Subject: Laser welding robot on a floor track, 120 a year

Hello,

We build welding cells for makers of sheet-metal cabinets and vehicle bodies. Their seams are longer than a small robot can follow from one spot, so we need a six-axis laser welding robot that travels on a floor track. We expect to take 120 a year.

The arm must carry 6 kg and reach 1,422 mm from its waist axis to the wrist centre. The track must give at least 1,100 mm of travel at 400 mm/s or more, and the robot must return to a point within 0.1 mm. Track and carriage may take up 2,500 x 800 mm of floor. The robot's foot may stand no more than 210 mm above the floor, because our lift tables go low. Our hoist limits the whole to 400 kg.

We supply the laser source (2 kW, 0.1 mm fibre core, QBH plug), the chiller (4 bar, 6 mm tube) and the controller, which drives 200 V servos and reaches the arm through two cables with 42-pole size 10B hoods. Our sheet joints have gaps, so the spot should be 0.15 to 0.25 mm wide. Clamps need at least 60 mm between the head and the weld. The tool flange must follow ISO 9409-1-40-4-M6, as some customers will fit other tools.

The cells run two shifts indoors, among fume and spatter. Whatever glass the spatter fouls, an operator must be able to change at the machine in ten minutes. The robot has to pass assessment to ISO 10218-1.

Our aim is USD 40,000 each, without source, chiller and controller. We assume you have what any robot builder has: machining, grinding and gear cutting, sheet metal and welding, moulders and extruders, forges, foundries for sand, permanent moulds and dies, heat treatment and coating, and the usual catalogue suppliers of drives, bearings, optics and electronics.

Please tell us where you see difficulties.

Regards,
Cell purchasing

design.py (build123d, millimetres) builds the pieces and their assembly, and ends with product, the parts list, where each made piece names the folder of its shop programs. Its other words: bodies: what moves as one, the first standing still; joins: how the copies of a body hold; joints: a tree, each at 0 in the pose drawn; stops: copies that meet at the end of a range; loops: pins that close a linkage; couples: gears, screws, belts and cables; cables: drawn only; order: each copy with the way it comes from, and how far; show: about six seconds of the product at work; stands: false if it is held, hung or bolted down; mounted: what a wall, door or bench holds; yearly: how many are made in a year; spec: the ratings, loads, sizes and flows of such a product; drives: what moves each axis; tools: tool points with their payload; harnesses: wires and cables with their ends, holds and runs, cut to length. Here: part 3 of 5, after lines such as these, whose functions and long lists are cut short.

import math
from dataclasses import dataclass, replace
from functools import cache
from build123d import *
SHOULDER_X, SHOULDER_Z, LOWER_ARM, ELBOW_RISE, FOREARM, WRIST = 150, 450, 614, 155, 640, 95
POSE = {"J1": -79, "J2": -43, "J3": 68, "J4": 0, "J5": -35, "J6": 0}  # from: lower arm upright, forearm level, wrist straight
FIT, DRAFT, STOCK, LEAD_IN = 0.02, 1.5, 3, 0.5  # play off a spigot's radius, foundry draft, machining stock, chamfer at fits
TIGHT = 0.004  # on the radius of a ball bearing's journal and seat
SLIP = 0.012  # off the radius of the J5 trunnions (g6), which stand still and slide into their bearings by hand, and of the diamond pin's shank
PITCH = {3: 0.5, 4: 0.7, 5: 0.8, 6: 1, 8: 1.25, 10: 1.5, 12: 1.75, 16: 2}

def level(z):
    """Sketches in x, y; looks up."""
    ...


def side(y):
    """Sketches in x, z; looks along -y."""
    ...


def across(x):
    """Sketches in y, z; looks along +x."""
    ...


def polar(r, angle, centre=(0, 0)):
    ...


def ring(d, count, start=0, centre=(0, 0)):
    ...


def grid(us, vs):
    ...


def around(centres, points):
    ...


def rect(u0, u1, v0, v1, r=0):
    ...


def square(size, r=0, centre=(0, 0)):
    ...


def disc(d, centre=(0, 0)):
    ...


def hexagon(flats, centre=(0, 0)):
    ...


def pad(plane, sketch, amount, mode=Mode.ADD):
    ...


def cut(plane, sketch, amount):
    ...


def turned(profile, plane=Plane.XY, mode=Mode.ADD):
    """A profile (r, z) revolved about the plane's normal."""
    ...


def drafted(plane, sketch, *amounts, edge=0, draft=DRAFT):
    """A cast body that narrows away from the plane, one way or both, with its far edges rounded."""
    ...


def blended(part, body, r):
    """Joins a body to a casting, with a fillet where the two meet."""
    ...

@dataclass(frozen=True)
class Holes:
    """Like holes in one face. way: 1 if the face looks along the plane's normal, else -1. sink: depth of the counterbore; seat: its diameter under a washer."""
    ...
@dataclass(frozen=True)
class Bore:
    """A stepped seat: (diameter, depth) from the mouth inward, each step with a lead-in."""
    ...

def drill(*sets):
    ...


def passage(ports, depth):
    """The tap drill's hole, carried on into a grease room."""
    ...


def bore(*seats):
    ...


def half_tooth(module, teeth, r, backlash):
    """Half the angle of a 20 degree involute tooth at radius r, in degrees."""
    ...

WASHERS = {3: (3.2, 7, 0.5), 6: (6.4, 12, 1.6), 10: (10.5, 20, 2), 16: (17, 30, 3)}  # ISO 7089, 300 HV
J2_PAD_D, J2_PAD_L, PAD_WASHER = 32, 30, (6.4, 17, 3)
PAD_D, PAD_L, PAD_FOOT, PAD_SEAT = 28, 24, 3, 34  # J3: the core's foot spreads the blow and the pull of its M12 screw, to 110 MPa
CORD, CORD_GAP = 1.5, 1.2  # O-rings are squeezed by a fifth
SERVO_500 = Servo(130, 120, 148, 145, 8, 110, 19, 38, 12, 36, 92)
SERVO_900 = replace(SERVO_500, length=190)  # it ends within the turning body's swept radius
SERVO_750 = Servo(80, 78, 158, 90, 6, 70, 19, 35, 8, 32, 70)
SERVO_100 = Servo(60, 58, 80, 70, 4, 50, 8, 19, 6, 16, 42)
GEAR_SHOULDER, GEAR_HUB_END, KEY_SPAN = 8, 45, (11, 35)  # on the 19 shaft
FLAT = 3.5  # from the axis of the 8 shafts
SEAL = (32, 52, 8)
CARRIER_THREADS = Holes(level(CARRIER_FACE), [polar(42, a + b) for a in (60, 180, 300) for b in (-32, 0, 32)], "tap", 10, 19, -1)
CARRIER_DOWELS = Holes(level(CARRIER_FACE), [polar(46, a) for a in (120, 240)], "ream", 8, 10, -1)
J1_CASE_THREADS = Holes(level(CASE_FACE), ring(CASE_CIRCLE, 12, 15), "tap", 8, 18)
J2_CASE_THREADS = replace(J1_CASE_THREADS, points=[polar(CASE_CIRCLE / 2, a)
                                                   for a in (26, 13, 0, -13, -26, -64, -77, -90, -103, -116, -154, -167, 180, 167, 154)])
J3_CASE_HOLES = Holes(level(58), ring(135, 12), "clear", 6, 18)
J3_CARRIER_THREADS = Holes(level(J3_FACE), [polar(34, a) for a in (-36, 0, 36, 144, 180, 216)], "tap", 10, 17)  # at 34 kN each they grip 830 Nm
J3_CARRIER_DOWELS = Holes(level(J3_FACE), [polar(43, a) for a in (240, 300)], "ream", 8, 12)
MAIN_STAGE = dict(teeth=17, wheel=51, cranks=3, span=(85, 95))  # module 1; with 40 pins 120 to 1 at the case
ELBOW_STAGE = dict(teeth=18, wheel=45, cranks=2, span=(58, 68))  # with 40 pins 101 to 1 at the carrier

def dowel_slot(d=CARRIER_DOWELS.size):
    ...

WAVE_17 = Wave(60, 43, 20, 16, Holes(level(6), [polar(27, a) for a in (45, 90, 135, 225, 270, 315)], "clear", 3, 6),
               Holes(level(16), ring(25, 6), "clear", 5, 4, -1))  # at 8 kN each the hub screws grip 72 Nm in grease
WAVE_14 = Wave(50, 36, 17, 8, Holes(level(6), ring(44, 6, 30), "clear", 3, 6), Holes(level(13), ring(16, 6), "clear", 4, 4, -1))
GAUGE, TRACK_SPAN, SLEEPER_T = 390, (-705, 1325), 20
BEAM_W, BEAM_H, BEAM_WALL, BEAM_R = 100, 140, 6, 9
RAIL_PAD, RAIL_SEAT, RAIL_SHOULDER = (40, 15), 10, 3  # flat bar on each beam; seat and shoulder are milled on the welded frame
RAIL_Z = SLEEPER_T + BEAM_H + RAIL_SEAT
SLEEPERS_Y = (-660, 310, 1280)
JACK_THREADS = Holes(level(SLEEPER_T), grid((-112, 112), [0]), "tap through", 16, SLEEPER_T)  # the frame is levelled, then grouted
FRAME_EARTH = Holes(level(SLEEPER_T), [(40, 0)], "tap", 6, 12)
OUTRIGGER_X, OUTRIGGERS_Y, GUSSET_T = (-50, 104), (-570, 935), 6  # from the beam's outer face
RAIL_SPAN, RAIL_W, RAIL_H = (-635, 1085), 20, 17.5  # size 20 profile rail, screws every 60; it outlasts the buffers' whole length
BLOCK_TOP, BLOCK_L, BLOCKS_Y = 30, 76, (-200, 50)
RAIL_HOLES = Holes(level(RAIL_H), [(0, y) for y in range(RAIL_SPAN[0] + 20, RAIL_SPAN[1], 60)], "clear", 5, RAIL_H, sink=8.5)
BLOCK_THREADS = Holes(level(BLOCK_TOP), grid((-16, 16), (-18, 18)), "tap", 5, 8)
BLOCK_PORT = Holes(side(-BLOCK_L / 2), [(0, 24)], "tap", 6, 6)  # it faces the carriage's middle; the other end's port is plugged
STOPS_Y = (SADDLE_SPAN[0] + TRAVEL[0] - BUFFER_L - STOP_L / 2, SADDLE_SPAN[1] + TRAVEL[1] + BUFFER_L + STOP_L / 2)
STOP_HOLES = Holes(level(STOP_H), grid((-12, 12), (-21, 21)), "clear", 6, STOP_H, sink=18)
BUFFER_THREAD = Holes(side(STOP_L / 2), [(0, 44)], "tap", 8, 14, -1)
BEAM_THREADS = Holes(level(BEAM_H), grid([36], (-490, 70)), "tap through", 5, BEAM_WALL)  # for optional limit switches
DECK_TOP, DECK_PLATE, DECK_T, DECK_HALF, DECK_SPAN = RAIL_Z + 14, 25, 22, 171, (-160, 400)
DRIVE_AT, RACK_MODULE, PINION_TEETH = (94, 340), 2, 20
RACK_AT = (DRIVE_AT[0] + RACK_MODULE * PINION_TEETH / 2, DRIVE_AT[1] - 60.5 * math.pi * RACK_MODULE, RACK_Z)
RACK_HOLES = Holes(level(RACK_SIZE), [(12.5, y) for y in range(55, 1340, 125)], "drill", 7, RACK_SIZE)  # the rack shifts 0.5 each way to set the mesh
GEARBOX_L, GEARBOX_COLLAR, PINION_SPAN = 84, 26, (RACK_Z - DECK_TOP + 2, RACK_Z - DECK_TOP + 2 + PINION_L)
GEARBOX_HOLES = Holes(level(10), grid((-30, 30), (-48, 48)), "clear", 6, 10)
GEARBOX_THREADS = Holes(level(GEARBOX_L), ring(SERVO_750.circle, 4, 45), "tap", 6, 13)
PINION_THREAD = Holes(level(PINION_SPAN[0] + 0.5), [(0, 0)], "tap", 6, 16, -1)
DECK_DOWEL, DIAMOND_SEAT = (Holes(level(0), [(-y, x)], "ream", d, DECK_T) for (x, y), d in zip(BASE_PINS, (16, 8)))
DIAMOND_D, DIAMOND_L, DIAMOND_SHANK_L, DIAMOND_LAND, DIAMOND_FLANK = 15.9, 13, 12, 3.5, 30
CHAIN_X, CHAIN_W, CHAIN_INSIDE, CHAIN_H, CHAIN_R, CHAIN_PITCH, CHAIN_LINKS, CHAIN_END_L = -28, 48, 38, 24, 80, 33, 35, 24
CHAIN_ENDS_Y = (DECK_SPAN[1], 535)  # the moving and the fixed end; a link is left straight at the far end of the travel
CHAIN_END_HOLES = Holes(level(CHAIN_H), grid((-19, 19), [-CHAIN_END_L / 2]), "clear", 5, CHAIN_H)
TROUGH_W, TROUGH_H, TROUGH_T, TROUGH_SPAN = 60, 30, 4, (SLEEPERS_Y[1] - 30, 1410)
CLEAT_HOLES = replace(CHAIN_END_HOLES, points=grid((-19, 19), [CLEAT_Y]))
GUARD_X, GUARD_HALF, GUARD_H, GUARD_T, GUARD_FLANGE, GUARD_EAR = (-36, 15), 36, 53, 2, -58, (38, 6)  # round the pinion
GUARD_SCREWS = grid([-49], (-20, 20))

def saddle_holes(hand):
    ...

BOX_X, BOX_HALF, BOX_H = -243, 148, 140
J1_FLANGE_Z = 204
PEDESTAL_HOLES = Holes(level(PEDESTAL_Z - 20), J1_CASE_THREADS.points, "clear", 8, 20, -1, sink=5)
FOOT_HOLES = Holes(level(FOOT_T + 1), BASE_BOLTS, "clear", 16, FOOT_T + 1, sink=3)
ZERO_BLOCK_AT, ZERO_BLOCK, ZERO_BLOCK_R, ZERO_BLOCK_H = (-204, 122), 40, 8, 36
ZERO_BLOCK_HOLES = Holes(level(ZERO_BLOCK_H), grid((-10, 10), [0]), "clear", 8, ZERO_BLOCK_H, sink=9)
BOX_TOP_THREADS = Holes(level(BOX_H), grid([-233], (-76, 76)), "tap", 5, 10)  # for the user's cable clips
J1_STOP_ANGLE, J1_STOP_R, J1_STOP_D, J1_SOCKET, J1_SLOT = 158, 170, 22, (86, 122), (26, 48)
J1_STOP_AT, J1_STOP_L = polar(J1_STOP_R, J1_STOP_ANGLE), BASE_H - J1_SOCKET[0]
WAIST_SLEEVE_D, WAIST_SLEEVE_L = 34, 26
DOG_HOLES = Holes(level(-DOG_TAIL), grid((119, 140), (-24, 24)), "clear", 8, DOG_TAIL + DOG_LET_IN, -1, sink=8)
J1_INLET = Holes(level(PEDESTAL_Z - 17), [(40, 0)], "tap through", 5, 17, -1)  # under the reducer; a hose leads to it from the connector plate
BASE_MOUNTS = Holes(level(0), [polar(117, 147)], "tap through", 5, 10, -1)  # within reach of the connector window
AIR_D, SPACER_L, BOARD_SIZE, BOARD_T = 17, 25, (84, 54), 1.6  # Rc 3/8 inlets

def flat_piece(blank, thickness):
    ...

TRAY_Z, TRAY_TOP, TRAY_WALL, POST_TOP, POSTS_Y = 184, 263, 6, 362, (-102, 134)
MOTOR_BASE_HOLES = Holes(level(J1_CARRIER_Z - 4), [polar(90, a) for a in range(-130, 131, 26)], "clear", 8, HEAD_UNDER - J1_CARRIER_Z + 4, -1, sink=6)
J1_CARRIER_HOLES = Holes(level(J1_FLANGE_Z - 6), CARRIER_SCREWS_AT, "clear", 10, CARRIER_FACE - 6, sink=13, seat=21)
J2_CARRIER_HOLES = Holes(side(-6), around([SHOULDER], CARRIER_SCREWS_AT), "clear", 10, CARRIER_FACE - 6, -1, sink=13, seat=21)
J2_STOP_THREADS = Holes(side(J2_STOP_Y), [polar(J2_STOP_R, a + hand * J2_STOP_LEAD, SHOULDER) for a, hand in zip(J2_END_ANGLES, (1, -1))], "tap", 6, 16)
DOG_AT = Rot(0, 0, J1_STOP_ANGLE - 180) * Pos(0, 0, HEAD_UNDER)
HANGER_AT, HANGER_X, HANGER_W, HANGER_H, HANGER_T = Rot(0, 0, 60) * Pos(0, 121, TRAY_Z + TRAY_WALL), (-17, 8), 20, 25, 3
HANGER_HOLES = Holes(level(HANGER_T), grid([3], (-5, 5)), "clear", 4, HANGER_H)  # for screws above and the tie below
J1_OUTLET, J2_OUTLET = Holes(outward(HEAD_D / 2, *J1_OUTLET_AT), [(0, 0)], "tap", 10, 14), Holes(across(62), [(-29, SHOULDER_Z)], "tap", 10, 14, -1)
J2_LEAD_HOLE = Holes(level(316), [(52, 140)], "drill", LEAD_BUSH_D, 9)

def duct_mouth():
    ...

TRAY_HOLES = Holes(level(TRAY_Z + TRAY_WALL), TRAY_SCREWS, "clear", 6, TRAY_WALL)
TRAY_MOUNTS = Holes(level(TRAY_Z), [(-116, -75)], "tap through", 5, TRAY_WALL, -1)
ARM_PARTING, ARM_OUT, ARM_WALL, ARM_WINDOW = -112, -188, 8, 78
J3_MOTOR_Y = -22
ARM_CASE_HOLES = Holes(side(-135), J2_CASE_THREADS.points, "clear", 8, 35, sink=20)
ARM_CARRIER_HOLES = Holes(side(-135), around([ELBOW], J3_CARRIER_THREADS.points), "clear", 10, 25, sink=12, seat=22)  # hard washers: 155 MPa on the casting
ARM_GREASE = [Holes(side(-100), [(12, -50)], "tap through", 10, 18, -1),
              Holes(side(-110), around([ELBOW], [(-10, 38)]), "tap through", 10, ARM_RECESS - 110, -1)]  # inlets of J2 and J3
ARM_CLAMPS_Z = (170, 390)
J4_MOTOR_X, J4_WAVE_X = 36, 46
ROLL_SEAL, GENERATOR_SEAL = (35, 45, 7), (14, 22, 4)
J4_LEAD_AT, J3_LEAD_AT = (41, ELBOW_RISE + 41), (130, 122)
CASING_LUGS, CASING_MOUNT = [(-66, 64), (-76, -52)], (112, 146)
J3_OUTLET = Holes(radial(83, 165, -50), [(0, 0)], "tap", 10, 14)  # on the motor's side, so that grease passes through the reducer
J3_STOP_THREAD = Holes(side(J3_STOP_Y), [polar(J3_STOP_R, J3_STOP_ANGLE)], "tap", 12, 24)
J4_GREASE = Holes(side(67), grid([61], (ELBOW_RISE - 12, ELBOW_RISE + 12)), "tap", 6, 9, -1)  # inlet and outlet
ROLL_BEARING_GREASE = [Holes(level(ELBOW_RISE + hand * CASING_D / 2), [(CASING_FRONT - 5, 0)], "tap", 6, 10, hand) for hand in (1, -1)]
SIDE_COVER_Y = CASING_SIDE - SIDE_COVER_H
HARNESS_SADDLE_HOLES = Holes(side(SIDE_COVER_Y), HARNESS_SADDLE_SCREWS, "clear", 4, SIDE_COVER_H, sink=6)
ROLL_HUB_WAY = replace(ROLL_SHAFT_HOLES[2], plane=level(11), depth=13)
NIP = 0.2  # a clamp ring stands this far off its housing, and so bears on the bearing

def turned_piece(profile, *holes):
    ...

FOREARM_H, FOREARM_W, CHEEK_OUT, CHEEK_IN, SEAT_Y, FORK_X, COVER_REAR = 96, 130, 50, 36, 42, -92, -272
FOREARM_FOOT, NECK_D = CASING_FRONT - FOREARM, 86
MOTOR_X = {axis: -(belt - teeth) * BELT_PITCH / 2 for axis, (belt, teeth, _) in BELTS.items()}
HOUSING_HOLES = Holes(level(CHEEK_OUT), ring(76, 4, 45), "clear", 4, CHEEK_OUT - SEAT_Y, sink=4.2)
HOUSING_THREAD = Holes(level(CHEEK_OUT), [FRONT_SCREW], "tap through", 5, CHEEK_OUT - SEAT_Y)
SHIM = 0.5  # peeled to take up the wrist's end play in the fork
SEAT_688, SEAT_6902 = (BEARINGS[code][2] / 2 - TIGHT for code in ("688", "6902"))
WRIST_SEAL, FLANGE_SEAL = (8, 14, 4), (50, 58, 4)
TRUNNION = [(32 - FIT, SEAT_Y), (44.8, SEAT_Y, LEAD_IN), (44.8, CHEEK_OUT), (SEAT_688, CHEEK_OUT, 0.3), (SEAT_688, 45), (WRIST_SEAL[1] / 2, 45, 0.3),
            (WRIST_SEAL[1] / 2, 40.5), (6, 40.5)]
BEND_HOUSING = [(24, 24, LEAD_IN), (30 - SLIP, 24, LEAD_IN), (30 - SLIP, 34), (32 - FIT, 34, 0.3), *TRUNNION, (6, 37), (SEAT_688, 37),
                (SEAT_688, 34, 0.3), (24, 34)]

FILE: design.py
BEND_HOUSING_THREADS = Holes(level(34), WAVE_17.hub_holes.points, "tap", 5, 9.5, -1)
TWIST_HOUSING = [(SEAT_6902, 25, 0.3), (27.5 - SLIP, 25, LEAD_IN), (27.5 - SLIP, 34 + SHIM), (30, 34 + SHIM), (30, 35), (32 - FIT, 35, LEAD_IN),
                 *TRUNNION, (6, 34), (12, 34), (12, 32), (SEAT_6902, 32)]
BEND_SHAFT = [(0, 14.8), (4, 14.8, 0.3), (4, 20.5), (5, 20.5), (5, 32), (4 + TIGHT, 32), (4 + TIGHT, 60.5, LEAD_IN), (0, 60.5)]
BEND_SHAFT_FLATS, BEND_SHAFT_THREAD = [(14.8, 20.5), (51, 60.5)], Holes(level(14.8), [(0, 0)], "tap", 3, 6, -1)

GEAR_HOUSING = [(SEAT_688, 18, 0.3), (12 - FIT, 18, LEAD_IN), (12 - FIT, 40), (24.9, 40, LEAD_IN), (24.9, 45), (19, 45), (19, 44),
                (SEAT_688, 44, 0.3), (SEAT_688, 38), (6.5, 38), (6.5, 23), (SEAT_688, 23)]
GEAR_HOUSING_HOLES = Holes(level(45), WAVE_14.rim_holes.points, "clear", 3, 5)
GEAR_HOUSING_WAYS = Holes(level(44), grid([0], (-16, 16)), "drill", 4, 4)
OUTPUT_SHAFT = [(0, 59), (4 - FIT, 59, 0.3), (4 - FIT, 62), (19, 62, LEAD_IN), (19, 70), (15, 70), (15, 77.8, LEAD_IN), (0, 77.8)]
OUTPUT_THREADS = Holes(level(77.8), WAVE_14.hub_holes.points, "tap through", 4, 15.8)
OUTPUT_DOWEL = Holes(level(77.8), [polar(10.5, 30)], "ream", 3, 5)
TOOL_FLANGE = [(0, 78), (15 - FIT, 78, 0.3), (15 - FIT, 80), (19, 80), (19, 81), (25, 81, LEAD_IN), (25, WRIST, LEAD_IN), (12.5, WRIST, LEAD_IN),
               (12.5, 82), (0, 82)]  # ISO 9409-1-40-4-M6
FLANGE_HOLES = [Holes(level(82), WAVE_14.hub_holes.points, "clear", 4, 4), Holes(level(WRIST), ring(40, 4, 45), "tap", 6, 9),
                Holes(level(WRIST), [(0, 20)], "ream", 6, 6)]
FLANGE_DOWEL, FLANGE_MARK = replace(OUTPUT_DOWEL, plane=level(82), depth=4), Holes(across(-25), [(0, WRIST - 4)], "mark", 2, 1.5, -1)
WRIST_D, WRIST_HALF, WRIST_FRONT, WRIST_BLOCK = 88, 34, 80, 68
WRIST_MARK, COVER_MARK = Holes(level(WRIST_D / 2), [(0, 4 - WRIST_HALF)], "mark", 2, 2), Holes(across((1 - WRIST_BLOCK) / 2), [(0, 5)], "mark", 2, 1.5, -1)
COVER_SPIGOT_D, COVER_SPIGOT_BORE, COVER_SPIGOT_L = 60, 56, 2  # centres the cover's oil seal on the J6 bearing
WRIST_BORES = [Bore(side(WRIST_HALF), (0, 0), [(78 - 2 * TIGHT, 10), (72, 11), (WAVE_17.outside, 20), (46, 58)], -1),
               Bore(side(-WRIST_HALF), (0, 0), [(72 - 2 * TIGHT, 9), (66, 10)]),
               Bore(across(WRIST_FRONT - NIP), (0, 0), [(COVER_SPIGOT_D, COVER_SPIGOT_L), (55, 10 - NIP), (WAVE_14.outside, 40 - NIP), (24, 62)])]
BEARING_COVER_HOLES = Holes(level(8), grid((-26, 26), (-26, 26)), "clear", 4, 8, sink=4.2)
WRIST_THREADS = [Holes(side(14), WAVE_17.rim_holes.points, "tap", 3, 7, -1), Holes(across(40), WAVE_14.rim_holes.points, "tap", 3, 6),
                 Holes(across(WRIST_FRONT - NIP), BEARING_COVER_HOLES.points, "tap", 4, 10)]
WRIST_GREASE = Holes(across(-45), grid((-12, 6), [0]), "tap", 6, 10, -1)  # inlet and outlet of the mitre gears and J5
# Inlet and outlet of the J6 reducer's room. With that outlet shut, grease goes through the teeth and two ways on to the mitre gears' outlet
J6_GREASE = [Holes(level(hand * (WRIST_BLOCK / 2 + 1)), [(60, 0)], "tap through", 6, 11, hand) for hand in (1, -1)]
WRIST_WAYS = Holes(across(40), GEAR_HOUSING_WAYS.points, "drill", 4, 27)
MITRE_MODULE, MITRE_TEETH, MITRE_TOE = 1.5, 14, 0.75  # the teeth's inner end, as a share of the cone distance
MITRE_R = MITRE_MODULE * MITRE_TEETH / 2
DRIVE_GEAR_SHAFT = [(9, 14), (9, 25), (7.5 + TIGHT, 25), (7.5 + TIGHT, 32, 0.3), (5, 32), (5, 38), (4 + TIGHT, 38), (4 + TIGHT, 60.5, LEAD_IN),
                    (0, 60.5)]
DRIVEN_GEAR_SHAFT = [(9, 14), (5, 14), (5, 18), (4 + TIGHT, 18), (4 + TIGHT, 51.2, LEAD_IN), (0, 51.2)]
DRIVE_GEAR_FLAT, DRIVEN_GEAR_FLAT, DRIVEN_GEAR_THREAD = (51, 60.5), (42.5, 51.2), Holes(level(51.2), [(0, 0)], "tap", 3, 6)


@cache
def wrist_skin():
    with BuildPart() as part:
        add(drafted(side(0), disc(WRIST_D + 1), WRIST_HALF + 2, -WRIST_HALF - 2))
        blended(part, drafted(side(0), rect(20, 60, -31, 31, 4), 30, -30, edge=3), 8)
        blended(part, drafted(side(0), rect(50, WRIST_FRONT + STOCK, -WRIST_BLOCK / 2 - 0.5, WRIST_BLOCK / 2 + 0.5, 5), WRIST_BLOCK / 2 - 0.5,
                              0.5 - WRIST_BLOCK / 2, edge=4, draft=1.1), 4)
    return part.part


def make_wrist_body():
    with BuildPart() as part:
        add(wrist_skin())
        for hand in (1, -1):
            cut(side(hand * WRIST_HALF), square(100), -hand * 10)
        cut(across(WRIST_FRONT - NIP), square(100), 10)
        bore(*WRIST_BORES)
        drill(*WRIST_THREADS, WRIST_GREASE, passage(WRIST_GREASE, 24), *J6_GREASE, WRIST_WAYS, WRIST_MARK)
    return part.part


def make_bend_housing():
    return turned_piece(BEND_HOUSING, HOUSING_HOLES, HOUSING_THREAD, BEND_HOUSING_THREADS)


def make_twist_housing():
    return turned_piece(TWIST_HOUSING, HOUSING_HOLES, HOUSING_THREAD)


def make_bend_shaft():
    with BuildPart() as part:
        turned(BEND_SHAFT)
        for span in BEND_SHAFT_FLATS:
            cut(across(FLAT), rect(-4, 4, *span), 1)
        drill(BEND_SHAFT_THREAD)
    return part.part


def on_back_cone(height):
    """(r, z) at that height over the pitch circle, at the teeth's outer end."""
    return (MITRE_R + height * math.sqrt(0.5), MITRE_R - height * math.sqrt(0.5))


def mitre_profile(shaft):
    tip, hub = on_back_cone(MITRE_MODULE), shaft[0][0]
    return [(0, MITRE_TOE * tip[1]), (MITRE_TOE * tip[0], MITRE_TOE * tip[1]), tip, (hub, 2 * MITRE_R - hub), *shaft]


def mitre_gap():
    """Corners of one tooth gap on the back cone, round +x; all its lines run to the apex."""
    virtual, flank = MITRE_TEETH * math.sqrt(2), []
    for height in (-1.2, -0.55, 0, 0.55, 1.15):
        r, z = on_back_cone(height * MITRE_MODULE)
        angle = 180 / MITRE_TEETH - math.sqrt(2) * half_tooth(MITRE_MODULE, virtual, MITRE_MODULE * (virtual / 2 + height), 0.12)
        flank.append((r, r * math.tan(math.radians(angle)), z))
    return [Vector(p) for p in flank[::-1] + [(x, -y, z) for x, y, z in flank]]


def make_mitre_gear(shaft, flat, *holes):
    gap = Solid.make_loft([Wire.make_polygon([p * share for p in mitre_gap()]) for share in (0.5, 1.25)], ruled=True)
    with BuildPart() as part:
        turned(mitre_profile(shaft))
        add([gap.rotate(Axis.Z, 360 * k / MITRE_TEETH) for k in range(MITRE_TEETH)], mode=Mode.SUBTRACT)
        cut(across(FLAT), rect(-4, 4, *flat), 1)
        drill(*holes)
    return part.part


def make_gear_housing():
    return turned_piece(GEAR_HOUSING, GEAR_HOUSING_HOLES, GEAR_HOUSING_WAYS)


def make_output_shaft():
    return turned_piece(OUTPUT_SHAFT, OUTPUT_THREADS, OUTPUT_DOWEL)


def make_tool_flange():
    return turned_piece(TOOL_FLANGE, *FLANGE_HOLES, FLANGE_DOWEL, FLANGE_MARK)


BEARING_COVER_BORE = Bore(level(8), (0, 0), [FLANGE_SEAL[1:], (51, 8)])


def make_bearing_cover():
    with BuildPart() as part:
        pad(level(0), square(WRIST_BLOCK - 1, 6), 8)
        pad(level(0), disc(COVER_SPIGOT_D - 2 * FIT) - disc(COVER_SPIGOT_BORE), -COVER_SPIGOT_L)
        bore(BEARING_COVER_BORE)
        drill(BEARING_COVER_HOLES, COVER_MARK)
    return part.part


# ---------------------------------------------------------------- laser head; x out from the tool flange, the beam runs down z
BEAM_AT, LENS_D, LENS_T, SPACER_TUBE = (60, 0), 38, 6, 27
WINDOW_D, WINDOW_T, WINDOW_TUBE = 24, 2, 40  # the beam is 9 across at the guard window
LENS_SEAT, WINDOW_SEAT, SPIGOT = LENS_D + 0.1, WINDOW_D + 0.1, 3  # each block is centred by a spigot in the seat below it
LENS_R = 90  # f = 200: two lenses collimate, and the third focuses 75 under the nozzle
TOOL_BRACKET, TOOL_BODY, TOOL_BODY_Z, TOWER, TOWER_TOP, CELL_TOP, BARREL_TOP = 30, (30, 112, -32, 32), (-96, 10), 52, 50, 112, 176
TOOL_SCREWS = grid((-26, 26), (-24, 0))
TOOL_BRACKET_HOLES = [Holes(across(TOOL_BRACKET), ring(40, 4, 45), "clear", 6, TOOL_BRACKET, sink=17),
                      Holes(across(TOOL_BRACKET), TOOL_SCREWS, "tap", 5, 12)]
TOOL_DOWEL_SLOT, TOOL_DOWEL_D, TOOL_SLOT_DEPTH = Plane((0, 0, 20), (0, 0, 1), (-1, 0, 0)), 6, 7  # the spigot centres the bracket; the dowel only clocks it
TOWER_SCREWS = around([BEAM_AT], grid((-20, 20), (-20, 20)))
COOLER, COOLER_T, COOLER_SCREWS = (46, 106, -72, -20), 24, grid((52, 100), (-65, -32))
NOZZLE, NOZZLE_T = (34, 106, -27, 27), 16
TOOL_BODY_BORES = [Bore(level(TOWER_TOP), BEAM_AT, [(LENS_SEAT, SPIGOT + CORD_GAP + SPACER_TUBE + LENS_T), (34, 75)]),
                   Bore(level(TOOL_BODY_Z[0]), BEAM_AT, [(34, 72)], -1)]
TOOL_BODY_HOLES = [Holes(across(TOOL_BODY[1]), TOOL_SCREWS, "clear", 5, 82, sink=42), Holes(level(TOWER_TOP), TOWER_SCREWS, "tap", 4, 13),
                   Holes(level(TOOL_BODY_Z[0]), TOWER_SCREWS, "tap", 4, 10, -1),
                   Holes(side(TOOL_BODY[2]), COOLER_SCREWS + [(55, -89)], "tap", 4, 8)]  # the fifth is for a wire guide
CELL_BORE = Bore(level(CELL_TOP), BEAM_AT, [(LENS_SEAT, SPIGOT + CORD_GAP + SPACER_TUBE + 2 * LENS_T), (34, CELL_TOP - TOWER_TOP + SPIGOT)])
CELL_HOLES = Holes(level(CELL_TOP), TOWER_SCREWS, "drill", 5.5, CELL_TOP - TOWER_TOP)
BARREL_FOOT = 14
BARREL_BORE = Bore(level(BARREL_TOP), BEAM_AT, [(WINDOW_SEAT, SPIGOT + CORD_GAP + WINDOW_TUBE + WINDOW_T), (21, BARREL_TOP - CELL_TOP + SPIGOT)])
SOCKET_SCREWS = grid((-13, 13), (-13, 13))
BARREL_HOLES = [Holes(level(CELL_TOP + BARREL_FOOT), TOWER_SCREWS, "clear", 4, BARREL_FOOT, sink=6),
                Holes(level(BARREL_TOP), around([BEAM_AT], SOCKET_SCREWS), "tap", 3, 8)]
WATER_AT = grid((62, 90), [TOOL_BODY[2] - COOLER_T / 2])
COOLER_HOLES = [Holes(side(TOOL_BODY[2] - COOLER_T), COOLER_SCREWS, "clear", 4, COOLER_T, sink=5), Holes(level(COOLER[3]), WATER_AT, "tap", 5, 7),
                Holes(level(COOLER[3]), WATER_AT, "drill", 4, 32),
                Holes(across(COOLER[1]), [(WATER_AT[0][1], -50)], "tap", 5, 7), Holes(across(COOLER[1]), [(WATER_AT[0][1], -50)], "drill", 4, 46)]
NOZZLE_Z = TOOL_BODY_Z[0] - NOZZLE_T
NOZZLE_BORE = Bore(level(TOOL_BODY_Z[0]), BEAM_AT, [(LENS_SEAT, CORD_GAP + WINDOW_T), (30, 12), (12, NOZZLE_T)])  # cover glass and O-ring come off with the nozzle
NOZZLE_HOLES = [Holes(level(NOZZLE_Z), TOWER_SCREWS, "clear", 4, NOZZLE_T, -1, sink=4), Holes(across(NOZZLE[1]), [(0, NOZZLE_Z + 9)], "tap", 5, 7),
                Holes(across(NOZZLE[1]), [(0, NOZZLE_Z + 9)], "drill", 4, 33)]


def make_head_bracket():
    with BuildPart() as part:
        pad(across(0), square(64, 4), TOOL_BRACKET)
        pad(across(0), disc(25 - 2 * FIT), -4)  # spigot for ISO 9409-1-40-4-M6
        cut(TOOL_DOWEL_SLOT, dowel_slot(TOOL_DOWEL_D), -TOOL_SLOT_DEPTH)
        drill(*TOOL_BRACKET_HOLES)
    return part.part


def make_head_body():
    with BuildPart() as part:
        pad(level(TOOL_BODY_Z[0]), rect(*TOOL_BODY), TOOL_BODY_Z[1] - TOOL_BODY_Z[0])
        pad(level(TOOL_BODY_Z[1]), square(TOWER, 5, BEAM_AT), TOWER_TOP - TOOL_BODY_Z[1])
        bore(*TOOL_BODY_BORES)
        drill(*TOOL_BODY_HOLES)
    return part.part


def optic_spigot():
    return disc(LENS_SEAT - 2 * FIT, BEAM_AT)


def make_lens_cell():
    with BuildPart() as part:
        pad(level(TOWER_TOP), square(TOWER, 5, BEAM_AT), CELL_TOP - TOWER_TOP)
        pad(level(TOWER_TOP), optic_spigot(), -SPIGOT)
        bore(CELL_BORE)
        drill(CELL_HOLES)
    return part.part


def barrel_section():
    return square(38, 12, BEAM_AT)


def make_collimator_barrel():
    with BuildPart() as part:
        pad(level(CELL_TOP), square(TOWER, 5, BEAM_AT), BARREL_FOOT)
        pad(level(CELL_TOP), barrel_section(), BARREL_TOP - CELL_TOP)
        pad(level(CELL_TOP), optic_spigot(), -SPIGOT)
        bore(BARREL_BORE)
        drill(*BARREL_HOLES)
    return part.part


def make_cooling_block():
    with BuildPart() as part:
        pad(side(TOOL_BODY[2]), rect(*COOLER, 2), COOLER_T)
        drill(*COOLER_HOLES)
    return part.part


def make_gas_nozzle():
    with BuildPart() as part:
        pad(level(NOZZLE_Z), rect(*NOZZLE, 3), NOZZLE_T)
        bore(NOZZLE_BORE)
        drill(*NOZZLE_HOLES)
    return part.part


LENS_SPACER = [(17, 0), (LENS_D / 2, 0, 0.3), (LENS_D / 2, SPACER_TUBE, 0.3), (17, SPACER_TUBE)]
WINDOW_SPACER = [(10, 0), (WINDOW_D / 2, 0, 0.3), (WINDOW_D / 2, WINDOW_TUBE, 0.3), (10, WINDOW_TUBE)]


def make_lens_spacer():
    return turned_piece(LENS_SPACER)


def make_window_spacer():
    return turned_piece(WINDOW_SPACER)


def make_lens():
    """Plano-convex, in its mounting ring."""
    crown = (0, 2 + LENS_R - math.sqrt(LENS_R ** 2 - 17 ** 2))
    with BuildPart() as part:
        with BuildSketch(Plane.XZ):
            with BuildLine():
                Polyline(crown, (0, 0), (LENS_D / 2, 0), (LENS_D / 2, LENS_T), (17, LENS_T), (17, 2))
                RadiusArc((17, 2), crown, -LENS_R)
            make_face()
        revolve(axis=Axis.Z)
    return part.part


def make_window(d):
    return flat_piece(disc(d), WINDOW_T)


SOCKET_HOLES = Holes(level(4), SOCKET_SCREWS, "clear", 3, 4)


def make_fibre_socket():
    """QBH receiver."""
    with BuildPart() as part:
        pad(level(0), square(36, 6), 4)
        turned([(0, 0), (13, 0), (13, 10), (15, 10), (15, 30, 1), (0, 30)])
        pad(level(0), disc(WINDOW_SEAT - 2 * FIT), -SPIGOT)
        cut(level(30), disc(16), -24)
        cut(level(-SPIGOT), disc(12), 6 + SPIGOT)
        drill(SOCKET_HOLES)
    return part.part


PLUG_WATER = (20, 52)  # reach and height of the two hose nipples


def make_fibre_plug():
    """Its quartz tip stands in the collimator's focus; the water jacket is drawn as a cross hole."""
    reach, height = PLUG_WATER
    with BuildPart() as part:
        turned([(0, 1.5), (4, 1.5), (4, 6), (8, 6, 1), (8, 30), (11, 30), (11, 46), (12, 46), (12, 62, 2), (0, 62)])
        pad(across(-reach), disc(8, (0, height)), 2 * reach)
        cut(across(-reach), disc(3, (0, height)), 2 * reach)
    return part.part


def make_push_fitting():
    with BuildPart() as part:
        turned([(1.2, -4), (2.5, -4), (2.5, 0), (4.8, 0), (4.8, 16, 0.5), (1.2, 16)])
        pad(level(0), hexagon(10) - disc(4), 5)
    return part.part


# ---------------------------------------------------------------- list of pieces
BLUE, YELLOW, TRACK_GREY, BLACK = "#1558b0 paint", "#d9b43c paint", "#3d3836 paint", "black paint"
CAST, ALLOY, MILD, SHEET, C45, GEAR_STEEL = "aluminium A356", "aluminium 6061-T6", "mild steel S235", "steel DC01", "steel C45", "case-hardening steel 16MnCr5"
PIECES = {name: {"folder": name.lower().replace(" ", "_"), "material": material, "finish": finish} for material, finish, names in [
    (MILD, TRACK_GREY, ["Track beam", "Sleeper", "Outrigger", "Gusset", "Rail pad", "Rack ledge", "End stop", "Chain trough"]),
    (MILD, "#5c5450 paint", ["Deck", "Left saddle", "Right saddle"]),
    (C45, "blackened steel", ["Roll shaft", "Roll hub", "Bend shaft", "Output shaft", "Tool flange"]),
    (C45, "steel", ["Rack"]),
    ("alloy steel 42CrMo4", "steel", ["Track pinion"]),
    ("cast iron", BLUE, ["Base"]),
    (MILD, BLUE, ["Zero block"]),
    ("structural steel S355", BLUE, ["Waist stop", "Waist dog"]),
    ("structural steel S355", YELLOW, ["Lifting bracket"]),
    (MILD, "zinc steel", ["Connector plate", "Motor plate"]),
    (SHEET, BLACK, ["Pinion guard", "Battery lid", "Lug plate", "Lug"]),
    ("stainless spring steel 301", "stainless steel", ["Battery clip"]),
    (SHEET, BLUE, ["Tray lid", "Duct cover", "Switch box"]),
    (CAST, BLUE, ["Turning head", "Harness tray", "Lower arm", "Elbow casing", "Motor cover", "Casing cover", "Forearm", "Side cover", "Wrist body"]),
    (GEAR_STEEL, "steel", ["Main input gear", "Elbow input gear", "Drive mitre gear", "Driven mitre gear"]),
    (ALLOY, BLUE, ["Roll bearing ring", "Bearing cover", "Harness saddle"]),
    (ALLOY, "aluminium", ["Motor base", "Harness clamp", "Roll motor adapter", "Bend housing", "Twist housing", "Gear housing", "J5 motor pulley",
                          "J5 driven pulley", "J6 motor pulley", "J6 driven pulley",
                          "Head bracket", "Head body", "Lens cell", "Collimator barrel", "Cooling block", "Lens spacer", "Window spacer"]),
    ("aluminium 6063-T6", "aluminium", ["Harness hanger"]),
    ("copper", "copper", ["Gas nozzle"]),
    ("FR4", "green plastic", ["Battery board"])] for name in names}
PIECES["Battery clip"]["flexible"] = True


def threads(*sets):
    return [{"male": False, "d": h.size, "pitch": PITCH[h.size], "from": list(a.position), "to": list(b.position)} for h in sets
            for a, b in zip(h.at(), h.at(h.depth))]


def stud(d, top, bottom, pitch=None, male=True):
    return [{"male": male, "d": d, "pitch": pitch or PITCH[d], "from": [0, 0, top], "to": [0, 0, bottom]}]


def buy(unit, *parts, finish="steel", material="steel"):
    """The parts of one bought unit: (name, grams) or (name, grams, threads)."""
    for name, grams, *cut_threads in parts:
        PIECES[name] = {"bought": unit, "finish": finish, "material": material, "grams": grams,
                        **({"threads": cut_threads[0]} if cut_threads else {})}


MOTORS = {"Track": (SERVO_750, "side", "750 W 2.4 Nm", 3300), "J1": (SERVO_500, "flange", "500 W 2.9 Nm (top speed 4500 rpm)", 7000),
          "J2": (SERVO_900, "side", "900 W 5.4 Nm (top speed 4200 rpm)", 9500), "J3": (SERVO_500, "side", "500 W 2.9 Nm (top speed 4500 rpm)", 7000),
          **{axis: (SERVO_100, "out", "100 W 0.32 Nm", 900) for axis in ("J4", "J5", "J6")}}
for axis, (servo, _, rating, grams) in MOTORS.items():
    unit = f"AC servo motor 200 V {rating} with 24 V brake and absolute encoder ({axis})"
    buy(unit, (f"{axis} motor", 0.6 * grams), (f"{axis} encoder", 0.06 * grams), finish=BLACK)
    buy(unit, (f"{axis} rotor", 0.2 * grams, threads(servo.shaft_thread())), (f"{axis} brake", 0.14 * grams))
for axis, case_threads in (("J1", J1_CASE_THREADS), ("J2", J2_CASE_THREADS)):
    buy(f"two-stage cycloidal reducer 600 Nm with main bearings ({axis})", (f"{axis} reducer case", 3900, threads(case_threads)),
        (f"{axis} reducer carrier", 4500, threads(CARRIER_THREADS)), (f"{axis} crank gear", 160))
buy("two-stage cycloidal reducer 245 Nm with main bearings (J3)", ("J3 reducer case", 1900),
    ("J3 reducer carrier", 1300, threads(J3_CARRIER_THREADS)), ("J3 crank gear", 130))
PIECES["J2 reducer case"]["finish"] = PIECES["J3 reducer case"]["finish"] = BLUE
for axis, kind, grams in (("J4", "size 17, 80:1", 150), ("J5", "size 17, 80:1", 150), ("J6", "size 14, 50:1", 90)):
    buy(f"strain wave reducer set {kind} ({axis})", (f"{axis} circular spline", 0.4 * grams), (f"{axis} flexspline", 0.25 * grams),
        (f"{axis} wave generator", 0.35 * grams))
for code, unit, grams in (("6807", "sealed ball bearing 6807, 35 x 47 x 7", 29),
                          ("6811", "sealed ball bearing 6811, 55 x 72 x 9", 82), ("6812", "sealed ball bearing 6812, 60 x 78 x 10", 104),
                          ("RB3010", "sealed crossed roller bearing 30 x 55 x 10", 120),
                          ("RA10008", "sealed crossed roller bearing 100 x 116 x 8", 160)):
    buy(unit, (f"Bearing {code} inner", 0.4 * grams), (f"Bearing {code} outer", 0.6 * grams))
PIECES |= {f"Bearing {code} {ring_name}": {"bought": f"BEARING {code}"} for code in ("688", "6902") for ring_name in ("inner", "outer")}
PIECES |= {f"Dowel {size}": {"bought": f"ISO2338 {size}"} for size in ("3x8", "8x20", "16x32")}
PIECES |= {"Jack screw": {"bought": "ISO4026 M16x30"}, "Nut M8": {"bought": "ISO4032 M8"},
           "Grease plug": {"bought": "ISO4026 M10x10"}, "Small grease plug": {"bought": "ISO4026 M6x6"},
           "Water plug": {"bought": "ISO4026 M5x5 A4", "material": "stainless steel", "finish": "stainless steel"},
           "Set screw": {"bought": "ISO4026 M3x6"}, "Tool dowel": {"bought": "ISO2338 6x12"},
           "Slot screw": {"bought": "ISO7380 M4x16"}, "Slot washer": {"bought": "ISO7089 M4"}, "Earth nut": {"bought": "ISO4032 M4"},
           "Lens O-ring": {"bought": "ORING 35x1.5"}, "Window O-ring": {"bought": "ORING 21x1.5"}}
buy("planetary gearbox size 80, 10:1, with a plain shaft of 20", ("Track gearbox", 1700, threads(GEARBOX_THREADS)), ("Gearbox input", 180),
    ("Gearbox output", 380, threads(PINION_THREAD)))
buy(f"profile rail size 20, {RAIL_SPAN[1] - RAIL_SPAN[0]} long", ("Rail", 3780))
buy("two-part cable cleat for cables of 8 and 6, with steel cover plate", ("Cable cleat", 50), finish="black plastic", material="PA6")
buy(f"energy chain {CHAIN_W} x {CHAIN_H}, radius {CHAIN_R}, {CHAIN_LINKS} links of {CHAIN_PITCH} that snap open, with a divider and two end brackets",
    ("Energy chain upper run", 350), ("Energy chain lower run", 190), finish="black plastic", material="PA6")
buy("runner block size 20", ("Runner block", 300, threads(BLOCK_THREADS, BLOCK_PORT)), finish="#7c2428 plastic")
buy("swivel elbow M6 with extension and grease nipple", ("Grease elbow", 16, stud(6, 0, -5)), finish="zinc steel")
buy("urethane rubber buffer 30 x 30, 90 Shore A, with M8 stud", ("Buffer", 36, stud(8, 0, -12)), finish="black rubber", material="rubber")
buy(f"hardened diamond locating pin, head {DIAMOND_D} x {DIAMOND_L}, slip-fit shank {DIAMOND_SEAT.size} x {DIAMOND_SHANK_L}", ("Diamond pin", 17))
buy("large washer 6.4 x 25 x 2", ("Shaft washer", 7))
buy("hardened heavy washer DIN 6340, {} x {} x {}".format(*PAD_WASHER), ("Pad washer", 4.6), finish=BLUE)
buy("large washer 3.2 x 12 x 1", ("Hub washer", 0.8))
buy("laminated shim washer 55.1 x 60 x 0.5", ("Wrist shim", 1.7))
buy("ground spacer sleeve 8.1 x 10 x 15", ("Bearing spacer", 3))
buy("parallel key DIN 6885 B 6x6x24", ("Key 6x6x24", 3.5))
SEALS = {"Motor oil seal": (SEAL, 18), "Roll oil seal": (ROLL_SEAL, 8), "Generator oil seal": (GENERATOR_SEAL, 2), "Wrist oil seal": (WRIST_SEAL, 1),
         "Flange oil seal": (FLANGE_SEAL, 5)}
for name, (sizes, grams) in SEALS.items():
    buy("oil seal {} x {} x {}".format(*sizes), (name, grams), finish="black rubber", material="rubber NBR")
for name, size, grams in (("Stop pad", (PAD_D, PAD_L), (8, 39)), ("Shoulder pad", (J2_PAD_D, J2_PAD_L), (18, 39))):
    unit = "urethane stop sleeve {} x {}, 95 Shore A, bonded to a steel core".format(*size)
    buy(unit, (name, grams[0]), finish=BLUE, material="rubber")
    buy(unit, (f"{name} core", grams[1]))
buy(f"urethane tube {J1_STOP_D} x {WAIST_SLEEVE_D} x {WAIST_SLEEVE_L}, 95 Shore A", ("Waist sleeve", 16), finish=BLUE, material="rubber")
buy("heavy-duty connector set, size 10B, 42 poles and earth, 250 V 10 A, with locking lever", ("Base socket", 190), ("Hood", 280), finish="light grey paint",
    material="aluminium")
buy("circular flange socket, 17-pole", ("User socket", 45), finish="dark grey paint", material="aluminium")
buy("dust cap for a circular socket", ("Socket cap", 8), finish="black rubber", material="rubber")
buy("bulkhead fitting Rc 3/8 to 6 mm tube", ("Air port", 42, stud(AIR_D - 1, 0, -16, 1)), ("Air port nut", 6, stud(AIR_D - 1, 0, -4, 1, False)),
    finish="brass", material="brass")
PIECES["Painted air port"] = {**PIECES["Air port"], "finish": BLUE}
buy("bulkhead grease nipple for 6 mm tube", ("Grease inlet", 18, stud(9, 0, -16, 1)), ("Grease inlet nut", 3, stud(9, 0, -4, 1, False)),
    finish="nickel", material="brass")
buy("hexagon spacer M3 x 25, tapped through", ("Board spacer", 4, stud(3, 0, -SPACER_L, male=False)), finish="brass", material="brass")
buy("primary lithium battery pack 3.6 V 2.4 Ah with lead and plug", ("Battery", 22), finish="#6a3d9a plastic", material="plastic")
buy("split rubber cable bush 44 x 37", ("Harness bush", 6), finish="black rubber", material="rubber")
buy("split rubber cable bush 24 x 7", ("Lead bush", 6), finish="black rubber", material="rubber")
buy("split rubber cable bush 14 x 8", ("Hub bush", 1), finish="black rubber", material="rubber")
buy("blind grommet for a 22 hole", ("Blind grommet", 4), finish="black rubber", material="rubber")
buy("screw mount for cable ties", ("Tie mount", 2), finish="white plastic", material="PA6")
buy("mounted fused silica lens 38 mm, f 200, coated for 1070 nm", ("Lens", 12), finish="clear", material="glass")
buy("fused silica cover glass 38 x 2", ("Cover glass", 5), finish="clear", material="glass")
buy("fused silica guard window 24 x 2", ("Guard window", 2), finish="clear", material="glass")
buy("water-cooled QBH fibre connector", ("Fibre socket", 110), ("Fibre plug", 130), finish="stainless steel", material="stainless steel")
buy("push-in fitting M5 for 6 mm tube", ("Push fitting", 5, stud(5, 0, -4)), finish="nickel", material="brass")

# ---------------------------------------------------------------- frames of the links
FLOOR = Location()
CARRIAGE = Pos(0, 0, DECK_TOP)
BASE = CARRIAGE * Rot(0, 0, 90)
HEAD = BASE * Rot(0, 0, POSE["J1"])
ARM = HEAD * Pos(SHOULDER_X, 0, SHOULDER_Z) * Rot(0, POSE["J2"], 0)
CASING = ARM * Pos(0, 0, LOWER_ARM) * Rot(0, POSE["J3"], 0)
FORE = CASING * Pos(FOREARM, 0, ELBOW_RISE) * Rot(POSE["J4"], 0, 0)
HAND = FORE * Rot(0, POSE["J5"], 0)
TOOL = HAND * Rot(POSE["J6"], 0, 0) * Pos(WRIST, 0, 0)
ALONG, RIGHT, FLIP = across(0).location, side(0).location, Rot(180, 0, 0)  # turn z to +x, to -y, and over
LEFT = RIGHT * FLIP
PLATE = BASE * Plane((BOX_X, 0, 0), (0, -1, 0), (-1, 0, 0)).location
ELBOW_PLATE = CASING * side(SIDE_COVER_Y).location
GEARBOX, TRACK_MOTOR_TURN = CARRIAGE * Pos(*DRIVE_AT), Rot(0, 0, -90)
CHAIN_ENDS = {"carriage": CARRIAGE * Pos(CHAIN_X, CHAIN_ENDS_Y[0]), "track": Pos(CHAIN_X, CHAIN_ENDS_Y[1], SLEEPER_T + TROUGH_T)}
MOTOR_AT = {"Track": GEARBOX * Pos(0, 0, GEARBOX_L) * TRACK_MOTOR_TURN * FLIP, "J1": HEAD * Pos(0, 0, J1_FLANGE_Z) * Rot(0, 180, 0),
            "J2": HEAD * Pos(SHOULDER_X, 0, SHOULDER_Z) * RIGHT * Rot(0, 0, 180),
            "J3": CASING * Pos(0, J3_MOTOR_Y, 0) * RIGHT, "J4": CASING * Pos(J4_MOTOR_X, 0, ELBOW_RISE) * ALONG * Rot(0, 0, 90),
            "J5": FORE * Pos(MOTOR_X["J5"], SEAT_Y, 0) * LEFT * Rot(0, 0, 180), "J6": FORE * Pos(MOTOR_X["J6"], -SEAT_Y, 0) * RIGHT * Rot(0, 0, 180)}


def point(frame, *p):
    return list((frame * Pos(*p)).position)


def way(frame, *v):
    return list((frame * Pos(*v)).position - frame.position)


def up(z):
    return Pos(0, 0, z)


# ---------------------------------------------------------------- copies, in their order of assembly
# Cap screws are of grade 12.9; all screws but the gas nozzle's go in with thread-locking adhesive. Grease and water plugs go in with thread
# sealant, and the faces that close a grease room get a bead of liquid gasket outside their screws. None of this is drawn
PLACES, BODIES, JOINS = {}, {"track": []}, []
DOWN = (0, 0, -1)


def put(names, body, places, comes=(0, 0, 1), travel=150, join=None, path=None):
    """One step. names: a piece, or (piece, body, place) for each further part of a unit; comes and path are in the first copy's frame."""
    places = places if isinstance(places, list) else [places]
    names = names if isinstance(names, list) else [names]
    copies = []
    for name, on, at in [(names[0], body, at) for at in places] + names[1:]:
        PLACES.setdefault(name, []).append(at)
        copies.append(last(name))
        BODIES.setdefault(on, []).append(copies[-1])
    if join:
        JOINS.extend([copy, last(join[0]), join[1]] for copy in copies[:len(places)])
    return {"put": copies, "path": [way(places[0], *move) for move in path]} if path else {"put": copies, "from": way(places[0], *comes),
                                                                                           "travel": travel}


def last(name):
    return f"{name}-{len(PLACES[name])}"


def screws(body, frame, holes, length, travel=0, painted=False):
    """painted: the heads are touched up with the robot's colour."""
    name = f"{'Painted screw' if painted else 'Screw'} M{holes.size}x{length}"
    PIECES[name] = {"bought": f"ISO4762 M{holes.size}x{length}", **({"finish": BLUE} if painted else {})}
    return put(name, body, [frame * at for at in holes.at(holes.sink)], travel=travel or length + holes.sink + 2)


def washered(body, frame, holes, length, painted=False):
    name = f"{'Painted washer' if painted else 'Washer'} M{holes.size}"
    PIECES[name] = {"bought": f"ISO7089 M{holes.size}", **({"finish": BLUE} if painted else {})}
    return [put(name, body, [frame * at for at in holes.at(holes.sink)], travel=holes.sink + 10),
            screws(body, frame, replace(holes, sink=holes.sink - WASHERS[holes.size][2]), length, painted=painted)]


def dowels(body, frame, holes, length, deep, into):
    return put(f"Dowel {holes.size}x{length}", body, [frame * at for at in holes.at(deep)], travel=length, join=(into, "press"))


def shoulder_pads():
    beds, washer_top = [HEAD * at for at in J2_STOP_THREADS.at()], J2_STOP_THREADS.plane.offset(J2_PAD_L + PAD_WASHER[2])
    return [*(put(["Shoulder pad core", ("Shoulder pad", "head", at)], "head", at) for at in beds),
            put("Pad washer", "head", [at * up(J2_PAD_L) for at in beds]),
            screws("head", HEAD, through(washer_top, J2_STOP_THREADS.points, 6), 45, painted=True)]


def elbow_pad():
    at = CASING * J3_STOP_THREAD.at()[0]
    return [put(["Stop pad core", ("Stop pad", "casing", at)], "casing", at),
            screws("casing", CASING, through(J3_STOP_THREAD.plane.offset(PAD_L), J3_STOP_THREAD.points, 12), 45, painted=True)]


def through(plane, points, m):
    return Holes(plane, points, "clear", m, 0)


def group(name, steps, frame, comes=(0, 0, 1), travel=150, path=None):
    """Built on the bench, then put in as one."""
    moves = {"path": [way(frame, *move) for move in path]} if path else {"from": way(frame, *comes), "travel": travel}
    return [{"group": name, "steps": steps}, {"put": ["@" + name], **moves}]


def bearing(code, outer_body, inner_body, at, comes=(0, 0, 1)):
    return put([f"Bearing {code} outer", (f"Bearing {code} inner", inner_body, at)], outer_body, at, comes, 70)


def pressed(*pairs):
    JOINS.extend([a, b, "press"] for a, b in pairs)


def motor(axis, body):
    at = MOTOR_AT[axis]
    return put([f"{axis} motor", (f"{axis} rotor", f"{axis} rotor", at), (f"{axis} brake", body, at), (f"{axis} encoder", body, at)], body, at, DOWN)

def main_motor(axis, body, gear, stage, screw, **moves):
    at, rotor = MOTOR_AT[axis], f"{axis} rotor"
    steps = [motor(axis, body), put("Key 6x6x24", rotor, at * Pos(6, 0, KEY_SPAN[0]), (1, 0, 0), 20), put(gear, rotor, at),
             screws(rotor, at, through(level(stage["span"][1]), [(0, 0)], 5), screw)]
    return [*group(f"{axis} drive", steps, at, DOWN, **moves), screws(body, at, SERVO_500.holes(), 25)]


def hub_screw(body, face):
    return [put("Hub washer", body, face), screws(body, face, through(level(1), [(0, 0)], 3), 6)]


def crank_frames(frame, stage):
    """Each crank gear in mesh with the input gear."""
    z1, z2 = stage["teeth"], stage["wheel"]
    angles, height = ((0, 120, 240), up(stage["span"][0])) if stage is MAIN_STAGE else ((POSE["J3"] + 90, POSE["J3"] + 270),
                                                                                        up(stage["span"][1]) * FLIP)
    return [frame * Pos(*polar((z1 + z2) / 2, a)) * Rot(0, 0, a + 180 + (180 + a * z1) / z2) * height for a in angles]


CRANKS = {"J1": crank_frames(MOTOR_AT["J1"], MAIN_STAGE), "J2": crank_frames(MOTOR_AT["J2"], MAIN_STAGE),
          "J3": crank_frames(MOTOR_AT["J3"], ELBOW_STAGE)}


def reducer(axis, case_body, case_at, carrier_body, carrier_at, dowel_holes, comes=(0, 0, 1)):
    """The dowels are pressed in on the bench, with the carrier's back on posts between the crank gears."""
    cranks = [(f"{axis} crank gear", f"{axis} crank {k}", at) for k, at in enumerate(CRANKS[axis], 1)]
    steps = [put([f"{axis} reducer case", (f"{axis} reducer carrier", carrier_body, carrier_at), *cranks], case_body, case_at, comes),
             dowels(carrier_body, carrier_at, dowel_holes, 20, dowel_holes.depth, f"{axis} reducer carrier")]
    return group(f"{axis} reducer", steps, case_at, comes)


def track_steps():
    beams = [Pos(hand * GAUGE / 2, 0, RAIL_Z) for hand in (-1, 1)]
    rack = Pos(RACK_AT)
    sleepers = [Pos(0, y, 0) for y in SLEEPERS_Y]
    steps = [put("Sleeper", "track", sleepers)]
    for hand, at in zip((-1, 1), beams):  # MAG fillets; the frame is stress relieved before it is milled
        feet = [Pos(hand * (GAUGE + BEAM_W) / 2, y, 0) * Rot(0, 0, 90 - 90 * hand) for y in OUTRIGGERS_Y]
        plates, beam = put("Outrigger", "track", feet), put("Track beam", "track", at * up(-RAIL_SEAT - BEAM_H))
        gussets = put("Gusset", "track", [foot * Pos(0, GUSSET_T / 2, SLEEPER_T) * RIGHT for foot in feet], (0, 1, 0), join=("Track beam", "weld"))
        steps += [plates, beam, gussets, put("Rail pad", "track", at * up(-RAIL_SEAT), join=("Track beam", "weld"))]
        JOINS.extend([last("Track beam"), under, "weld"] for under in steps[0]["put"] + plates["put"])
        JOINS.extend([*pair, "weld"] for pair in zip(gussets["put"], plates["put"]))
    JOINS.extend(["Chain trough-1", sleeper, "weld"] for sleeper in steps[0]["put"][1:])
    steps += [put("Rack ledge", "track", rack, join=("Track beam", "weld")), put("Chain trough", "track", Pos(CHAIN_X, 0, SLEEPER_T) * Rot(0, 0, 90)),
              put("Jack screw", "track", [sleeper * at for sleeper in sleepers for at in JACK_THREADS.at(-10)], travel=25),
              *washered("track", sleepers[-1] * up(1), FRAME_EARTH, 12),  # the earth wire's ring lies under the washer, on bare metal
              put("Rack", "track", rack), screws("track", rack, through(RACK_HOLES.plane, RACK_HOLES.points, 6), 35), put("Rail", "track", beams)]
    steps += [*(screws("track", at, RAIL_HOLES, 16) for at in beams), screws("track", PLACES["Track beam"][1], BEAM_THREADS, 10)]
    for y, turn in zip(BLOCKS_Y[::-1], (0, 180)):
        blocks = [at * Pos(0, y, 0) * Rot(0, 0, turn) for at in beams]
        ports = [at * BLOCK_PORT.at()[0] for at in blocks]
        elbows = [Plane(port.position, (hand, 0, 0), way(port, 0, 0, 1)).location for hand, port in zip((-1, 1), ports)]
        steps += [put("Runner block", "carriage", blocks, way(Rot(0, 0, turn), 0, -1, 0), 800), put("Grease elbow", "carriage", elbows, travel=20)]
    for at in [beam * Pos(0, y, 0) * Rot(0, 0, turn) for beam in beams for y, turn in zip(STOPS_Y, (0, 180))]:
        steps += [put("End stop", "track", at), screws("track", at, STOP_HOLES, 45), put("Buffer", "track", at * BUFFER_THREAD.at()[0], travel=16)]
    saddles = [put("Deck", "carriage", CARRIAGE),
               *(put(name, "carriage", CARRIAGE, join=("Deck", "weld")) for name in ("Left saddle", "Right saddle")),  # MAG double-bevel welds
               put("Pinion guard", "carriage", GEARBOX * up(-DECK_T - GUARD_H), DOWN),
               screws("carriage", GEARBOX * FLIP, through(level(DECK_T + GUARD_T), GUARD_SCREWS, 5), 10)]
    steps += [*group("carriage", saddles, FLOOR), *(screws("carriage", CARRIAGE, saddle_holes(hand), 16) for hand in (-1, 1))]
    pinion = GEARBOX * up(PINION_SPAN[0])
    drive = [put(["Track gearbox", ("Gearbox input", "Track rotor", GEARBOX * TRACK_MOTOR_TURN), ("Gearbox output", "pinion", GEARBOX)], "carriage", GEARBOX),
             put("Track pinion", "pinion", pinion, DOWN, join=("Gearbox output", "press")), put("Shaft washer", "pinion", pinion * FLIP),
             screws("pinion", pinion * FLIP, through(level(2), [(0, 0)], 6), 16)]
    steps += [*group("track drive", drive, FLOOR), screws("carriage", GEARBOX, GEARBOX_HOLES, 20, 100), motor("Track", "carriage"),
              screws("carriage", MOTOR_AT["Track"], SERVO_750.holes(), 20)]
    for body, run in (("track", "lower"), ("carriage", "upper")):  # the chain is snapped together link by link
        at = CHAIN_ENDS[body]
        steps += [put(f"Energy chain {run} run", body, CHAIN_ENDS["carriage"], travel=250), screws(body, at, CHAIN_END_HOLES, 30),
                  put("Cable cleat", body, at), screws(body, at, CLEAT_HOLES, 30)]
    return steps


TIE_MOUNTS = {"ring": ("carriage", BASE * Pos(*BASE_MOUNTS.points[0], 10) * Rot(0, 0, 52)),
              "tray": ("head", HEAD * Pos(*TRAY_MOUNTS.points[0], TRAY_Z + TRAY_WALL) * Rot(0, 0, -80)),
              "casing": ("casing", CASING * side(58).location * Pos(*CASING_MOUNT) * Rot(0, 0, 60))}


TIED_TO = {}
DUCT_MOUTH, HUB_BUSH = HEAD * duct_mouth().location, FORE * Pos(FOREARM_FOOT - 14, *ROLL_HUB_WAY.points[0]) * ALONG
LEAD_BUSHES = [HEAD * J2_LEAD_HOLE.at(1)[0], CASING * side(67).location * Pos(*J3_LEAD_AT) * FLIP]
OVER_THE_SADDLE = [(0, 25, 0), (0, 0, 150)]
CLAMPS = [ARM * Pos(0, ARM_OUT + ARM_WALL, z) * LEFT for z in ARM_CLAMPS_Z]


def tie_mount(name):
    body, at = TIE_MOUNTS[name]
    steps = [put("Tie mount", body, at, travel=200), screws(body, at, through(level(3), [(0, 0)], 5), 8, 200)]
    TIED_TO[name] = last("Tie mount")
    return steps


def waist_steps():
    """The harness's waist loop is laid and tied in the open base; its tail is drawn up through the slots as head and tray come down."""
    block, stop, dog = BASE * Pos(*ZERO_BLOCK_AT, BOX_H), BASE * Pos(*J1_STOP_AT, J1_SOCKET[0]), HEAD * DOG_AT
    base = [put("Base", "carriage", BASE),
            *reducer("J1", "carriage", BASE * up(J1_FLANGE_Z) * Rot(0, 180, 0), "head", MOTOR_AT["J1"], CARRIER_DOWELS, DOWN),
            screws("carriage", BASE, PEDESTAL_HOLES, 30),
            put("Push fitting", "carriage", BASE * J1_INLET.at()[0]), *tie_mount("ring"), put("Zero block", "carriage", block),
            screws("carriage", block, ZERO_BLOCK_HOLES, 35, painted=True),
            put("Waist stop", "carriage", stop, join=("Base", "glue")),  # medium-strength retaining compound
            put("Waist sleeve", "carriage", stop * up(J1_STOP_L - WAIST_SLEEVE_L - 1), join=("Waist stop", "press")),
            screws("carriage", BASE, BOX_TOP_THREADS, 8, painted=True)]
    head = [put("Turning head", "head", HEAD), put("Motor base", "head", HEAD, DOWN), screws("head", HEAD, MOTOR_BASE_HOLES, 20),
            put("Waist dog", "head", dog, DOWN), screws("head", dog, DOG_HOLES, 25), *shoulder_pads(),
            *(put("Grease plug", "head", HEAD * port.at(1)[0]) for port in (J1_OUTLET, J2_OUTLET)),
            *(put("Motor oil seal", "head", MOTOR_AT[axis] * up(14), DOWN, 250, (seat, "press"))
              for axis, seat in (("J1", "Motor base"), ("J2", "Turning head")))]
    return [dowels("carriage", CARRIAGE, DECK_DOWEL, 32, 20, "Deck"),
            put("Diamond pin", "carriage", CARRIAGE * DIAMOND_SEAT.at()[0], travel=30, join=("Deck", "glue")),  # retaining compound keeps it from turning
            *group("base", base, FLOOR), *washered("carriage", BASE, FOOT_HOLES, 40),
            *group("head", head, FLOOR), *washered("head", HEAD, J1_CARRIER_HOLES, 40),
            put("Harness tray", "head", HEAD, travel=420), screws("head", HEAD, TRAY_HOLES, 16, 100), *tie_mount("tray"),
            put("Harness hanger", "head", HEAD * HANGER_AT, path=[(-32, -5, 0), (0, 0, 120)]), screws("head", HEAD * HANGER_AT, HANGER_HOLES, 16, 100),
            *main_motor("J1", "head", "Main input gear", MAIN_STAGE, 70, path=[(0, 0, -105), (70, 0, 0), (0, 0, -300)])]


def arm_steps():
    steps = [*reducer("J2", "arm", ARM * RIGHT, "head", MOTOR_AT["J2"], CARRIER_DOWELS), *washered("head", HEAD, J2_CARRIER_HOLES, 40)]
    arm = [put("Lower arm", "arm", ARM),
           put("Grease plug", "arm", [ARM * at * FLIP for holes in ARM_GREASE for at in holes.at(holes.depth - 1)])]
    steps += [*group("lower arm", arm, ARM * RIGHT), screws("arm", ARM, ARM_CASE_HOLES, 30, painted=True),
              *main_motor("J2", "head", "Main input gear", MAIN_STAGE, 70)]
    carrier = ARM * Pos(0, J3_MOTOR_Y, LOWER_ARM) * RIGHT
    casing = [put("Elbow casing", "casing", CASING), *tie_mount("casing"),
              put("Harness saddle", "casing", CASING, (0, -1, 0)), screws("casing", CASING, HARNESS_SADDLE_HOLES, 20, painted=True),
              put("Small grease plug", "casing", [CASING * at for at in J4_GREASE.at(0.5)]),
              *(put("Small grease plug", "casing", CASING * port.at(0.5)[0]) for port in ROLL_BEARING_GREASE),
              put("Grease plug", "casing", CASING * J3_OUTLET.at(0.5)[0]), *elbow_pad(),
              put("Motor oil seal", "casing", MOTOR_AT["J3"] * up(14), DOWN, join=("Elbow casing", "press")),
              *reducer("J3", "casing", MOTOR_AT["J3"], "arm", carrier, J3_CARRIER_DOWELS), screws("casing", MOTOR_AT["J3"], J3_CASE_HOLES, 30)]
    return steps + [*group("elbow", casing, ARM * LEFT), *washered("arm", ARM, ARM_CARRIER_HOLES, 30, painted=True),
                    *main_motor("J3", "casing", "Elbow input gear", ELBOW_STAGE, 45)]
